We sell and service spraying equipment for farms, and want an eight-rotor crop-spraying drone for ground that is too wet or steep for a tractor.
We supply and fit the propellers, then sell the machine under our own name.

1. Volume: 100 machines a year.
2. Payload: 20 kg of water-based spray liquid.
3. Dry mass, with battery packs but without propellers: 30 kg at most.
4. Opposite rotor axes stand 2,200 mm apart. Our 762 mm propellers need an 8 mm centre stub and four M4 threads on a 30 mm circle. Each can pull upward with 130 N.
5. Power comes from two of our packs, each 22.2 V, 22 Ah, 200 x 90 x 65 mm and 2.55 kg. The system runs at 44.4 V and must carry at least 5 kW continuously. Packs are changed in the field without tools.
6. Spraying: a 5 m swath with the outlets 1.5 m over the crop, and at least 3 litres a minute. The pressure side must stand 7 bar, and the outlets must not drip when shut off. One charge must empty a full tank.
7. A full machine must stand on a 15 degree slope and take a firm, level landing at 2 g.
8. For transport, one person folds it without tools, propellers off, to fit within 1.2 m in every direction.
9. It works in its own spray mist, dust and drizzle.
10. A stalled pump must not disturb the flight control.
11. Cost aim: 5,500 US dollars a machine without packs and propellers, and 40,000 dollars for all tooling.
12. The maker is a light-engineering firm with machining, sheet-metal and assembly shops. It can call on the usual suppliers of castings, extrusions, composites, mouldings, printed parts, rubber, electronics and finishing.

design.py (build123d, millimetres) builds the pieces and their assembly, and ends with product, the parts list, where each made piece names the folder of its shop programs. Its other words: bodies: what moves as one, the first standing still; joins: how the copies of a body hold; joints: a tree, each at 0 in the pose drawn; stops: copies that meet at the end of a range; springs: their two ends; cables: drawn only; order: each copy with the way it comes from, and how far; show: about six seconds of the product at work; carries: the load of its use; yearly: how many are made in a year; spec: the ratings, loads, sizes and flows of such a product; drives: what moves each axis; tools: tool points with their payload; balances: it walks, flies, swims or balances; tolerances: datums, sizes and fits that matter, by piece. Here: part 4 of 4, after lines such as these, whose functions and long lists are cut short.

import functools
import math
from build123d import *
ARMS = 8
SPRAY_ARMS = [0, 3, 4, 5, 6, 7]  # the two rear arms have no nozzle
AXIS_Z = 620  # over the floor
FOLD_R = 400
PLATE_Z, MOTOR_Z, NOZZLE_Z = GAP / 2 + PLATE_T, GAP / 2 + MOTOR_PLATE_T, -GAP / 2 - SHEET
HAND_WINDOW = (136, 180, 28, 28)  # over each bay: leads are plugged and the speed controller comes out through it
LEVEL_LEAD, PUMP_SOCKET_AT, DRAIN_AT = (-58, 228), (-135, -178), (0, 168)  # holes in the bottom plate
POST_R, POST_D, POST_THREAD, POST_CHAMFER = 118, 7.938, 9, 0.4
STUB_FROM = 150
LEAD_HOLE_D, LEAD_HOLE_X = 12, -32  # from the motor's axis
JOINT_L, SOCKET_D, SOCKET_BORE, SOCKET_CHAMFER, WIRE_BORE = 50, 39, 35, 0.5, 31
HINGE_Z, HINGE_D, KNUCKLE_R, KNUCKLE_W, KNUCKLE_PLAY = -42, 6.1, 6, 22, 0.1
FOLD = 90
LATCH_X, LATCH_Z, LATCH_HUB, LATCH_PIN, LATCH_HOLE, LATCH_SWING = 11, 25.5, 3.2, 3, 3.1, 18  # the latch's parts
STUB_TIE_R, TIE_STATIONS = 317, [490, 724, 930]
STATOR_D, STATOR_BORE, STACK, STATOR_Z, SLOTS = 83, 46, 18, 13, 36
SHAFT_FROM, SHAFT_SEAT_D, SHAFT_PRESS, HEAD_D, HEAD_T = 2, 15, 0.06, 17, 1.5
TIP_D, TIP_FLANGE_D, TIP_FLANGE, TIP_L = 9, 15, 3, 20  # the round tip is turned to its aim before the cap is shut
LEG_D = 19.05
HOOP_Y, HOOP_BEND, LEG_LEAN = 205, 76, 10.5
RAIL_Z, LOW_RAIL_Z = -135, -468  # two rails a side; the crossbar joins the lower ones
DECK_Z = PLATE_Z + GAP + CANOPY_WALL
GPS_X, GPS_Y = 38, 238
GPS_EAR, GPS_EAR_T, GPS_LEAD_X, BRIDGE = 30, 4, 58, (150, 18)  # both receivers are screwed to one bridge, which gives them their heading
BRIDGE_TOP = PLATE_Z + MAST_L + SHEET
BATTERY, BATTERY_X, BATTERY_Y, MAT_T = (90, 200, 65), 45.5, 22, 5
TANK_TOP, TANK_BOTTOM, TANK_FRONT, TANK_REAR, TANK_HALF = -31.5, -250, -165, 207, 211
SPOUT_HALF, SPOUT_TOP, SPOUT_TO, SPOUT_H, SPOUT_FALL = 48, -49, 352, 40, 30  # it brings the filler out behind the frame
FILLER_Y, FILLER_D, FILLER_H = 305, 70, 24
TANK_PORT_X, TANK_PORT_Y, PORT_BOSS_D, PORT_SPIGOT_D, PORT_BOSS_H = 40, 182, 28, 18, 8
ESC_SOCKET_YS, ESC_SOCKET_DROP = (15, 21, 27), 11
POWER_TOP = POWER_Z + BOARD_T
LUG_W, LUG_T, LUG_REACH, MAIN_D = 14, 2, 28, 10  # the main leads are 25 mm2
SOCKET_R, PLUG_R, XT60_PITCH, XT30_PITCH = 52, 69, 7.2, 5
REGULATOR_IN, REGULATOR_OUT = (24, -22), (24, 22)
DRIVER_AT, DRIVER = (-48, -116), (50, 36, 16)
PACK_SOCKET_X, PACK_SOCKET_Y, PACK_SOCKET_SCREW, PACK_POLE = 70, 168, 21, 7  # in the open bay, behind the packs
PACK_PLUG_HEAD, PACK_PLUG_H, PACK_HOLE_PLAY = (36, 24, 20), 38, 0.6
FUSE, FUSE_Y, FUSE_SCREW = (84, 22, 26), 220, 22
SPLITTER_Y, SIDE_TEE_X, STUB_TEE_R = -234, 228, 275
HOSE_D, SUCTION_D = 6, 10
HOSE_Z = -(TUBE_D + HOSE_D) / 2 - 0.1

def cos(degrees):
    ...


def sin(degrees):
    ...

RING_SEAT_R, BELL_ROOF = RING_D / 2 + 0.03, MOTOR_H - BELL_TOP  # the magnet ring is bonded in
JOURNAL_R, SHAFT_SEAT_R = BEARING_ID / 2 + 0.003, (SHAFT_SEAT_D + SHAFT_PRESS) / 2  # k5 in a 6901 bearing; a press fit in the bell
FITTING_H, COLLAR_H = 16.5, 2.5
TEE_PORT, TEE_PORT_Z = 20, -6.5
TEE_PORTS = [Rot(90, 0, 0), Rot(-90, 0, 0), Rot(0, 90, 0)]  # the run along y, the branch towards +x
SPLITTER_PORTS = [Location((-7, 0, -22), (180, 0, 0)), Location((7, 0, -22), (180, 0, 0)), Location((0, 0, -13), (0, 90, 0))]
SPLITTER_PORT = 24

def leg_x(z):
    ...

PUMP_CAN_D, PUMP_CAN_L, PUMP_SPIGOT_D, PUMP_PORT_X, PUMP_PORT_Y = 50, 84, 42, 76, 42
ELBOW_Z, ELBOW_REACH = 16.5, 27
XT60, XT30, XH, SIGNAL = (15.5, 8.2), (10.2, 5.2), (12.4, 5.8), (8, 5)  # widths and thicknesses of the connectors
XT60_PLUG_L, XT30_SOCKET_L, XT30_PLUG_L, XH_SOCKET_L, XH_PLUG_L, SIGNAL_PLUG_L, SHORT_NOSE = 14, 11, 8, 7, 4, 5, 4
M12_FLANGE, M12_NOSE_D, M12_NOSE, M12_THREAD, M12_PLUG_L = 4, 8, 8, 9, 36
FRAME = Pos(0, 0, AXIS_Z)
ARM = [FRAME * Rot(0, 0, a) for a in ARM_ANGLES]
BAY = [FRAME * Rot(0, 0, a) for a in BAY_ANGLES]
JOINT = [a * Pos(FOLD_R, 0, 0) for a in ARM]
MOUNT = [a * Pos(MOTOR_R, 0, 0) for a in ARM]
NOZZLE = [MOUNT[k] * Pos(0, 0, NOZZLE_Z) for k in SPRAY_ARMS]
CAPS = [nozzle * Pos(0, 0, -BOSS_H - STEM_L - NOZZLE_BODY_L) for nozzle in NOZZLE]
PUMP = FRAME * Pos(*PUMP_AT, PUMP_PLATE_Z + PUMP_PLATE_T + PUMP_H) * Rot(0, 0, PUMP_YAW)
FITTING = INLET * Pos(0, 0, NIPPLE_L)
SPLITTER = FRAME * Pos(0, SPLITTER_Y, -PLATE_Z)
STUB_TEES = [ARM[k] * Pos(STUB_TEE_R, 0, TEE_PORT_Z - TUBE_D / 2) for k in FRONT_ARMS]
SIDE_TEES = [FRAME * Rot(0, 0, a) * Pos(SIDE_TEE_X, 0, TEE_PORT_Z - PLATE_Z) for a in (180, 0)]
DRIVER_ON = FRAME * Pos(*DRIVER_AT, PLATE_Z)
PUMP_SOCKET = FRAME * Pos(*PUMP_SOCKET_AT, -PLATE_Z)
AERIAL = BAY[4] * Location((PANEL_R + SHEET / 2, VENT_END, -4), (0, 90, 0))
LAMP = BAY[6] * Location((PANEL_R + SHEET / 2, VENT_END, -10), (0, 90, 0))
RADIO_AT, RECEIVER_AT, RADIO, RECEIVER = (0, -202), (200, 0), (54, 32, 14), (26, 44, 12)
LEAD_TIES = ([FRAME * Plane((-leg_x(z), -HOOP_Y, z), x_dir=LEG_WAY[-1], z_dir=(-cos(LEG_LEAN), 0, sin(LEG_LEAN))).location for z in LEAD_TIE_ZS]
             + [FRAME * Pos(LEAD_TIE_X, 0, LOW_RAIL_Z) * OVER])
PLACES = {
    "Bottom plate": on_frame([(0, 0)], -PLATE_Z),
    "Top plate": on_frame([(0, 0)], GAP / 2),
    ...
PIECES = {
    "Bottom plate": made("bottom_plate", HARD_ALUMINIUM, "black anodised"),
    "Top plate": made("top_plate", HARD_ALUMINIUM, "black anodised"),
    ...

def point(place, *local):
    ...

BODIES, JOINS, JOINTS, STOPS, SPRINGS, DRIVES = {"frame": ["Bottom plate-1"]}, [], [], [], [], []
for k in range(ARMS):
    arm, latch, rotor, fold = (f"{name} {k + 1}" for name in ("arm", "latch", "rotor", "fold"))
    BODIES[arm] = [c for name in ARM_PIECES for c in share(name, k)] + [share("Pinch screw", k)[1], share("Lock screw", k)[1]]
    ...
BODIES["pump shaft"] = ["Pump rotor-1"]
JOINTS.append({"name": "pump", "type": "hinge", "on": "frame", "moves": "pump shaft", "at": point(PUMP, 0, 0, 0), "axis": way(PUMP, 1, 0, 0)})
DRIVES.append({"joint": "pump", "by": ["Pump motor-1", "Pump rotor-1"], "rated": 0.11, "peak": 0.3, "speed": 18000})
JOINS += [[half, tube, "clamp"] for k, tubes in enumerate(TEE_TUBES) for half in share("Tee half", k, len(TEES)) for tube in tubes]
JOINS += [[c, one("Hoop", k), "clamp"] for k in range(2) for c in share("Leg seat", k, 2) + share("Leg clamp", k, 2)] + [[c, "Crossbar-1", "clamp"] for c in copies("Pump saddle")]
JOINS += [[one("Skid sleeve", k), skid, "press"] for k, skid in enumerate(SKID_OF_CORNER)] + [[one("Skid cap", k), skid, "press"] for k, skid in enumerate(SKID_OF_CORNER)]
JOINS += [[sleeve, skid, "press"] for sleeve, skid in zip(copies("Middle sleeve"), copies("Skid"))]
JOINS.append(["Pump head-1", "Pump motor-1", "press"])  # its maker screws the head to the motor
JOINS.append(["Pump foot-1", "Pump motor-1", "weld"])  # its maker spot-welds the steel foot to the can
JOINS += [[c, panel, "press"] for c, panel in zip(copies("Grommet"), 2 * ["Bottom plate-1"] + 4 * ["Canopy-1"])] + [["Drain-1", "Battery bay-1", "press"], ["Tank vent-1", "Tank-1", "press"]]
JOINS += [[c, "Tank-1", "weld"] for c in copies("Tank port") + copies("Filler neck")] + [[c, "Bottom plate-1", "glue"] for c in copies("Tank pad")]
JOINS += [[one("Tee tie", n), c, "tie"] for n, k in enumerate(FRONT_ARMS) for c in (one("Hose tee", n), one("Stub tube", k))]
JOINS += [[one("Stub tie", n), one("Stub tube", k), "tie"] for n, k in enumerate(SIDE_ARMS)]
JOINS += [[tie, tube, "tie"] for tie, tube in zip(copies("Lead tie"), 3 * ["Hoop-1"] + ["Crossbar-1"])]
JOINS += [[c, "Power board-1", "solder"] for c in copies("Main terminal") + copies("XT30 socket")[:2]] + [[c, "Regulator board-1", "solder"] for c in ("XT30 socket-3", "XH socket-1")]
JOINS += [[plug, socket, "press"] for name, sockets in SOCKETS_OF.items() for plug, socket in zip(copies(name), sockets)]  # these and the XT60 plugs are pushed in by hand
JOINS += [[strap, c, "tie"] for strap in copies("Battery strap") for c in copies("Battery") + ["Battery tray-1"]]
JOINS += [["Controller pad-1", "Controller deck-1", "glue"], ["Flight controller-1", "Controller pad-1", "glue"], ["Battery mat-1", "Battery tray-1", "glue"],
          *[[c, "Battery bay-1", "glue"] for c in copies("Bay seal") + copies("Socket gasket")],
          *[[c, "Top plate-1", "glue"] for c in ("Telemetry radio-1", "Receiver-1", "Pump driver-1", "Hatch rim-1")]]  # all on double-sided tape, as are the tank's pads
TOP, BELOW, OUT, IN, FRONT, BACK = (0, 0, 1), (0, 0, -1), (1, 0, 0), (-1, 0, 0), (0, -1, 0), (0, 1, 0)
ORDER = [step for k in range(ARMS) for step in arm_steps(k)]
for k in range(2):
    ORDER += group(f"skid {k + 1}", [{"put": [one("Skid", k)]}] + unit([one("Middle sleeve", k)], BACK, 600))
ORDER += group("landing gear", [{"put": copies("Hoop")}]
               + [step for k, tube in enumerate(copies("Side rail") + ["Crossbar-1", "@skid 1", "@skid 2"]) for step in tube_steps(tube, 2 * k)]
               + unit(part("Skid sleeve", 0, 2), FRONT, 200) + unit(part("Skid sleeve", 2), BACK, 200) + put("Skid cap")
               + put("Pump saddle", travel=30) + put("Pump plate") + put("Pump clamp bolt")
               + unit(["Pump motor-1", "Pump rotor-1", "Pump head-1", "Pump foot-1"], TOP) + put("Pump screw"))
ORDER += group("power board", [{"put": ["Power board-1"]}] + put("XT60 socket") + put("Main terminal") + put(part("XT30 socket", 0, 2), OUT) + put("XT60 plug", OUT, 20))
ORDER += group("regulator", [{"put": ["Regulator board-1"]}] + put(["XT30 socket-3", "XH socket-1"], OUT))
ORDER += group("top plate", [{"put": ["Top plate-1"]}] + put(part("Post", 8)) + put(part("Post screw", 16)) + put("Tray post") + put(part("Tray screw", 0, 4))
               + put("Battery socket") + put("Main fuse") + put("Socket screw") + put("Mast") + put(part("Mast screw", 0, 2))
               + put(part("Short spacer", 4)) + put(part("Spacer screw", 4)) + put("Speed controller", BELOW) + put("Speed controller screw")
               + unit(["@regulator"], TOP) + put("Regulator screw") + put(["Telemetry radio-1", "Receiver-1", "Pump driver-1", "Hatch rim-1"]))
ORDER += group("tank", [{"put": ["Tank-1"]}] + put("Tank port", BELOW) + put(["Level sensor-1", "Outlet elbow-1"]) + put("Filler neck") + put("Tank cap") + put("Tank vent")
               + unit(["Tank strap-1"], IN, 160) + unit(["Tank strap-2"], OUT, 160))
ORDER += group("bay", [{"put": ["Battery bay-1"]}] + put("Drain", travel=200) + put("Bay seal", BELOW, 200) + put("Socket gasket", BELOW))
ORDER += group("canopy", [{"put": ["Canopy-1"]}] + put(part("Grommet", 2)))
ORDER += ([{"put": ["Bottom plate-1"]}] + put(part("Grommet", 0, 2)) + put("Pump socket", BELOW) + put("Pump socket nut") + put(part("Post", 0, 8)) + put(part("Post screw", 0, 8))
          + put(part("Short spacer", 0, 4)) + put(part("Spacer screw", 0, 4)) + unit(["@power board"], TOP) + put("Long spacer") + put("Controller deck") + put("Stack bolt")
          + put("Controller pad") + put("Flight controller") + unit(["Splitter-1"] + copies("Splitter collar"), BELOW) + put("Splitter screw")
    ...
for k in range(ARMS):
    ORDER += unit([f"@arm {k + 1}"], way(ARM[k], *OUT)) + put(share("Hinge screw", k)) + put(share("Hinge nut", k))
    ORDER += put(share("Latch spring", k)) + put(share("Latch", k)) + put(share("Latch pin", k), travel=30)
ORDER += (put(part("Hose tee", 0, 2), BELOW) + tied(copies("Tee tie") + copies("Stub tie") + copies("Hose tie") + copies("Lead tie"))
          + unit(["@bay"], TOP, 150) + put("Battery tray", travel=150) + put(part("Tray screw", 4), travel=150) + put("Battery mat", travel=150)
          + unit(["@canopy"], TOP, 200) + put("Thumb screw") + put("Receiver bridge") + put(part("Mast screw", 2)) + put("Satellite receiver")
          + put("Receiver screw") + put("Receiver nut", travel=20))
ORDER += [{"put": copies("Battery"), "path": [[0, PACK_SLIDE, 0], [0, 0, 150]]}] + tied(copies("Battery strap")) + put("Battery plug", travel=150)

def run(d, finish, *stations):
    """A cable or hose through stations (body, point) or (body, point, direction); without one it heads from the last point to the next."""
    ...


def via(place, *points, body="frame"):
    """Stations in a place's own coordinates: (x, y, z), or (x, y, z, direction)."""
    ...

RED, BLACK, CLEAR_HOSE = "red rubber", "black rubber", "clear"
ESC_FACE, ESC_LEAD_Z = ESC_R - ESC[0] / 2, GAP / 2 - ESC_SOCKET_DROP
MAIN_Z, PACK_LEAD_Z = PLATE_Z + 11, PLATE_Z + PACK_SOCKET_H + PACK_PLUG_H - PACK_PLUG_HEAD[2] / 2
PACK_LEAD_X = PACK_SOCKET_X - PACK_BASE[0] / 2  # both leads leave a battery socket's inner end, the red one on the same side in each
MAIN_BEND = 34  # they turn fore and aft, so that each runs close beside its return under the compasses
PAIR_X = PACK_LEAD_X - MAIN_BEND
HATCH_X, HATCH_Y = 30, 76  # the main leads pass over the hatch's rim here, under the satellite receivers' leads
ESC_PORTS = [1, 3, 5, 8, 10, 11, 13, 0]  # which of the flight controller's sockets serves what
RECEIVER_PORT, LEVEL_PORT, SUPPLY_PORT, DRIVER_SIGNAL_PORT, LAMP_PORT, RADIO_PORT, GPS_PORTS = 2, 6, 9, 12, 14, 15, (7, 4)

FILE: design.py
def plug_end(name, k, length, thick, heading, side=0):
    """The station where a lead leaves a plug (heading OUT) or enters it (IN)."""
    return via(PLACES[name][k], (length, side, thick / 2, heading))


def signal_end(port, heading, side=0):
    return plug_end("Signal plug", port, SIGNAL_PLUG_L, SIGNAL[1], heading, side)


def xt30_end(k, heading, pole):
    return plug_end("XT30 plug", k, XT30_PLUG_L, XT30[1], heading, pole * XT30_PITCH / 2)


CABLES = []
for k in range(ARMS):
    for n, finish in enumerate((BLACK, RED, "blue rubber")):  # phase leads, with a loop of slack at the stub's mouth for the fold
        y, z = 2.3 * cos(210 + 120 * n), 2.3 * sin(210 + 120 * n)
        CABLES.append(run(3.2, finish, *via(BAY[k], (ESC_FACE, ESC_SOCKET_YS[n], ESC_LEAD_Z, IN), (150, 17 + 4 * n, 3 * n, IN)),
                          *via(ARM[k], (112, -17, 4 * n - 4, BACK), (STUB_FROM - 8, y, z, OUT), (FOLD_R - JOINT_L, y, z, OUT)),
                          *via(ARM[k], (FOLD_R + JOINT_L, y, z, OUT), body=f"arm {k + 1}"),
                          *via(MOUNT[k], (LEAD_HOLE_X - 17, y, z, OUT), (LEAD_HOLE_X - z, y, 16, TOP), (LEAD_HOLE_X - z, y, MOTOR_Z + STATOR_Z - 4.5, TOP), body=f"arm {k + 1}")))
    CABLES.append(run(9, "black fabric", *via(JOINT[k], (-JOINT_L, 0, 0, OUT)), *via(JOINT[k], (JOINT_L, 0, 0, OUT), body=f"arm {k + 1}")))  # braided sleeve over them in the fold
    for side, finish in ((1, RED), (-1, BLACK)):
        CABLES.append(run(4.5, finish, *via(BAY[k], (PLUG_R + XT60_PLUG_L, side * XT60_PITCH / 2, POWER_TOP + XT60[1] / 2, OUT), (POST_R, 8 * side, -5, OUT), (ESC_FACE, 8 * side, ESC_LEAD_Z, OUT))))
    CABLES.append(run(2, "white plastic", *signal_end(ESC_PORTS[k], OUT), *via(BAY[k], (POST_R, -14, 10), (ESC_FACE, -18, ESC_LEAD_Z, OUT))))

for n, (s, main, link) in enumerate(((-1, BLACK, RED), (1, RED, BLACK))):
    for pole, finish in ((1, RED), (-1, BLACK)):  # each pack's leads cross to the far plug, one pair over the other
        y = PACK_SOCKET_Y + s * pole * (MAIN_D + 1) / 2
        CABLES.append(run(MAIN_D, finish, *via(FRAME, (s * BATTERY_X + pole * PACK_POLE, BATTERY_Y + BATTERY[1] / 2, PACK_LEAD_Z, BACK), (0, y, PACK_LEAD_Z + 7 * s, (-s, 0, 0)),
                                               (-s * (PACK_SOCKET_X - PACK_PLUG_HEAD[0] / 2), y, PACK_LEAD_Z, (-s, 0, 0)))))
    CABLES.append(run(MAIN_D, main, *via(FRAME, (s * PACK_LEAD_X, PACK_SOCKET_Y - PACK_POLE, MAIN_Z, (-s, 0, 0)), (s * PAIR_X, PACK_SOCKET_Y - PACK_POLE - MAIN_BEND, MAIN_Z, FRONT),
                                         (s * HATCH_X, HATCH_Y, MAIN_Z + 1, (0.3 * s, -1, -0.1))), *via(PLACES["Main lug"][1 - n], (0, LUG_REACH, MAIN_D / 2, FRONT))))
    CABLES.append(run(MAIN_D, link, *via(FRAME, (s * PACK_LEAD_X, PACK_SOCKET_Y + PACK_POLE, MAIN_Z, (-s, 0, 0)), (s * PAIR_X, FUSE_Y - FUSE[1] / 2, MAIN_Z, BACK))))
    CABLES.append(run(3, BLACK, *via(FRAME, (s * (GPS_X + 12), GPS_Y + 15, BRIDGE_TOP, BELOW), (s * GPS_LEAD_X, GPS_Y, DECK_Z + 12, BELOW), (s * GPS_LEAD_X, GPS_Y, 62, BELOW),
                                     (s * 92, 214, 48), (s * 122, 166, 40, FRONT), (s * 100, 92, 40), (s * HATCH_X, HATCH_Y - 2, 43.5, (-s, 0, 0)), (s * 13, 52, 30)), *signal_end(GPS_PORTS[n], IN)))

LEG_LEAD = LEG_D / 2 + 3.2  # from the axis of the tube that it is tied to
RAIL_X = leg_x(LOW_RAIL_Z)
for s, finish in ((-1, RED), (1, BLACK)):
    apart = 1.4 * s
    CABLES.append(run(2.4, finish, *xt30_end(0, OUT, s), *via(FRAME, (-40, 28 + apart, 30), (-70, 10 + apart, 38), (-112, -16 + apart, 39, IN), (-136, -22 + apart, 54),
                                                              (-155, -22 + apart, 66.5, IN)), *xt30_end(2, IN, -s)))
    CABLES.append(run(2.8, finish, *xt30_end(1, OUT, s), *via(FRAME, (-26 - apart, -66, 35, FRONT), (DRIVER_AT[0] + 8 - 2 * apart, DRIVER_AT[1] + DRIVER[1] / 2, MAIN_Z - 2, FRONT))))
    CABLES.append(run(2.8, finish, *xt30_end(3, OUT, s), *via(BAY[5], (HAND_WINDOW[0] + 22, apart + 2, 26, (0.5, -0.3, -1)), (185, apart + 12, -6), (208, apart + 26, -4)),
                      *via(PUMP_SOCKET, (apart, -apart, M12_THREAD, BELOW))))
    CABLES.append(run(2.8, BLACK, *via(PLACES["Pump plug"][0], (0, apart, -M12_PLUG_L, BELOW)), *via(FRAME, (-165, -186 + apart, -80, (-1, -0.4, 0))),
                      *via(LEAD_TIES[0], (0, apart, -LEG_LEAD, IN)), *via(FRAME, (20 - leg_x(RAIL_Z), -HOOP_Y - 6 + apart, RAIL_Z)),
                      *[station for tie in LEAD_TIES[1:3] for station in via(tie, (0, apart, -LEG_LEAD, IN))],
                      *via(FRAME, (22 - RAIL_X, -170, LOW_RAIL_Z + 4 + apart, BACK), (16 - RAIL_X, -70, LOW_RAIL_Z + 4 + apart, BACK), (60 - RAIL_X, -8, LOW_RAIL_Z + 18 + apart)),
                      *via(LEAD_TIES[3], (0, apart, -LEG_LEAD, OUT)), *via(PUMP, (-85, -14 + apart, -18), (-PUMP_CAN_L / 2, 3 * s, 14, OUT))))

CABLES += [
    run(3, "grey plastic", *plug_end("XH plug", 0, XH_PLUG_L, XH[1], OUT), *via(FRAME, (-150, REGULATOR_OUT[1], 62, OUT), (-116, 18, 39), (-66, 8, 34)), *signal_end(SUPPLY_PORT, IN)),
    run(2, "white plastic", *via(DRIVER_ON, (20, DRIVER[1] / 2, 10, BACK)), *via(FRAME, (-13, -66, 33)), *signal_end(DRIVER_SIGNAL_PORT, IN)),
    run(3, BLACK, *via(FRAME, (14, RADIO_AT[1] + RADIO[1] / 2, 33, BACK), (14, -72, 34, BACK)), *signal_end(RADIO_PORT, IN)),
    run(3, BLACK, *via(FRAME, (RECEIVER_AT[0] - RECEIVER[0] / 2, 6, 33, IN), (72, 8, 34, IN)), *signal_end(RECEIVER_PORT, IN)),
    run(2, BLACK, *via(FRAME, (-RADIO[0] / 2, RADIO_AT[1], 33, IN), (-100, -160, 39), (-122, -70, 39), (-130, -4, 41, (-0.3, 1, 0)), (-146, 0, 22, (-0.3, -0.5, -1)), (-168, -24, -4),
                        (-205, -44, -6)), *via(AERIAL, (0, 0, -9, TOP))),
    *[run(1.4, finish, *via(LAMP, (0, s, -12, BELOW)), *via(BAY[6], (200, 46 + s, -9), (160, 29 + s, -8), (100, 16 + s, 14)), *signal_end(LAMP_PORT, IN, s))
      for s, finish in ((-1, RED), (1, BLACK))],
    run(3, BLACK, *via(FRAME, (-TANK_PORT_X, TANK_PORT_Y, TANK_BOTTOM - PORT_BOSS_H - 14, BELOW), (-52, 204, -288), (-64, 228, -250, TOP), (*LEVEL_LEAD, -70, TOP),
                        (*LEVEL_LEAD, -PLATE_Z, TOP), (-44, 210, -8, FRONT), (-18, 165, -14), (-16, 100, 10)), *signal_end(LEVEL_PORT, IN)),
]

# Hoses: tank -> pump -> splitter -> on each side a tee under the front arm and a tee under the plate -> six nozzles
INSERTED = 10
SPLITTER_IN, SPLITTER_OUTS = SPLITTER * SPLITTER_PORTS[2], [SPLITTER * port for port in SPLITTER_PORTS[:2]]
CABLES += [
    run(SUCTION_D, CLEAR_HOSE, *via(PLACES["Outlet elbow"][0], (INSERTED, 0, ELBOW_Z, OUT), (ELBOW_REACH + 5, 0, ELBOW_Z, OUT)), *via(FRAME, (72, 104, -340, BELOW)),
        *via(PUMP, (PUMP_PORT_X, PUMP_PORT_Y + 4, 0, FRONT), (PUMP_PORT_X, PUMP_PORT_Y - INSERTED, 0, FRONT))),
    run(HOSE_D, CLEAR_HOSE, *via(PUMP, (PUMP_PORT_X, INSERTED - PUMP_PORT_Y, 0, FRONT), (PUMP_PORT_X, -PUMP_PORT_Y - 10, 0, FRONT)),
        *via(FRAME, (48, -135, -430), (135, -195, -440), (232, -200, -365), (leg_x(-250) - 18, -HOOP_Y, -250), (200, -222, -115), (160, -236, -58), (70, SPLITTER_Y, -42, IN)),
        *via(SPLITTER_IN, (0, 0, SPLITTER_PORT + 5, BELOW), (0, 0, SPLITTER_PORT - INSERTED, BELOW))),
]


def mouth(tee, port, heading):
    """Two stations that lead out of a tee's port (heading TOP) or into it (BELOW)."""
    return via(tee * TEE_PORTS[port], *[(0, 0, z, heading) for z in (TEE_PORT - INSERTED, TEE_PORT + 3)[::heading[2]]])


def to_nozzle(k):
    """Under the folding joint, through the ties and into the nozzle's fitting."""
    arm = f"arm {k + 1}"
    return (via(JOINT[k], (-JOINT_L - 2, 0, -37), (0, 0, HINGE_Z - 12, OUT)) + via(JOINT[k], (JOINT_L + 2, 0, -37), body=arm)
            + via(ARM[k], *[(r, 0, HOSE_Z, OUT) for r in TIE_STATIONS], body=arm)
            + via(NOZZLE[SPRAY_ARMS.index(k)] * FITTING, (0, 0, FITTING_H + 12, BELOW), (0, 0, FITTING_H - INSERTED, BELOW), body=arm))


for n, (s, front, near, far) in enumerate(((-1, 5, 4, 3), (1, 6, 7, 0))):
    first, second, ports = STUB_TEES[n], SIDE_TEES[n], (0, 1)[::s]
    CABLES += [
        run(HOSE_D, CLEAR_HOSE, *via(SPLITTER_OUTS[n], (0, 0, SPLITTER_PORT - INSERTED, TOP), (0, 0, SPLITTER_PORT + 3, TOP)),
            *via(FRAME, (s * 26, -246, -97), (s * 46, -266, -62, TOP)), *mouth(first, ports[0], BELOW)),
        run(HOSE_D, CLEAR_HOSE, *mouth(first, 2, TOP), *to_nozzle(front)),
        run(HOSE_D, CLEAR_HOSE, *mouth(first, ports[1], TOP), *via(FRAME, (s * 200, -195, -28), (s * SIDE_TEE_X, -120, -42), (s * SIDE_TEE_X, -70, -40)), *mouth(second, ports[0], BELOW)),
        run(HOSE_D, CLEAR_HOSE, *mouth(second, 2, TOP), *via(FRAME, (s * 274, -24, -33, FRONT), (s * 268, -80, -31)), *via(ARM[near], (STUB_TIE_R, 0, HOSE_Z, OUT)), *to_nozzle(near)),
        run(HOSE_D, CLEAR_HOSE, *mouth(second, ports[1], TOP), *via(FRAME, (s * 232, 70, -41)), *via(ARM[far], (282, 0, -32), (STUB_TIE_R, 0, HOSE_Z, OUT)), *to_nozzle(far)),
    ]

SPIN = {f"rotor {k + 1}": 1 if k % 2 else -1 for k in range(ARMS)}  # neighbours turn opposite ways
product = {
    "name": "Eight-rotor crop spraying drone, 2200 mm, 20 kg",
    "yearly": 100,
    "pieces": PIECES,
    "bodies": BODIES,
    "joins": JOINS,
    "joints": JOINTS,
    "stops": STOPS,
    "springs": SPRINGS,
    "drives": DRIVES,
    "balances": True,
    "cables": CABLES,
    "order": ORDER,
    "tolerances": {"Bell": {"features": [{"at": [SHAFT_SEAT_D / 2, 0, BELL_ROOF], "size": "H7"}]},  # the shaft's seat stays tight when the bell is warm
                   "Motor shaft": {"features": [{"at": [SHAFT_SEAT_R, 0, BELL_ROOF], "size": "h7"}]}},
    "tools": [{"on": "Tank-1", "at": [0, 79, AXIS_Z - 115], "payload_kg": 20}],
    "carries": [{"on": ["Tank-1"], "newtons": 200}],
    "show": [{"move": {**{name: 1080 * sense for name, sense in SPIN.items()}, "pump": 1440}, "seconds": 2.5, "steady": True},
             {"move": {f"latch {k + 1}": LATCH_SWING for k in range(ARMS)}, "seconds": 0.4},
             {"move": {f"fold {k + 1}": FOLD for k in range(ARMS)}, "seconds": 1.5},  # for transport, on a stand
             {"move": {f"fold {k + 1}": 0 for k in range(ARMS)}, "seconds": 1.5},
             {"move": {f"latch {k + 1}": 0 for k in range(ARMS)}, "seconds": 0.3}],
    "spec": {"grams": 23300, "volts": 44.4, "watts": 5000,
             "loads": [{"on": "Carrier-1", "newtons": 130, "way": [0, 0, 1]}],  # a rotor's greatest thrust
             "flows": [{"of": "water", "bar": 0, "in": point(FRAME, 0, FILLER_Y, SPOUT_TOP + 10), "out": point(PLACES["Outlet elbow"][0], ELBOW_REACH - 2, 0, ELBOW_Z), "bore": 6},
                       {"of": "water", "bar": 7, "in": point(NOZZLE[0] * FITTING, 0, 0, FITTING_H - 1), "out": point(CAPS[0], 0, 0, 1 - TIP_L), "bore": 1}]},
}
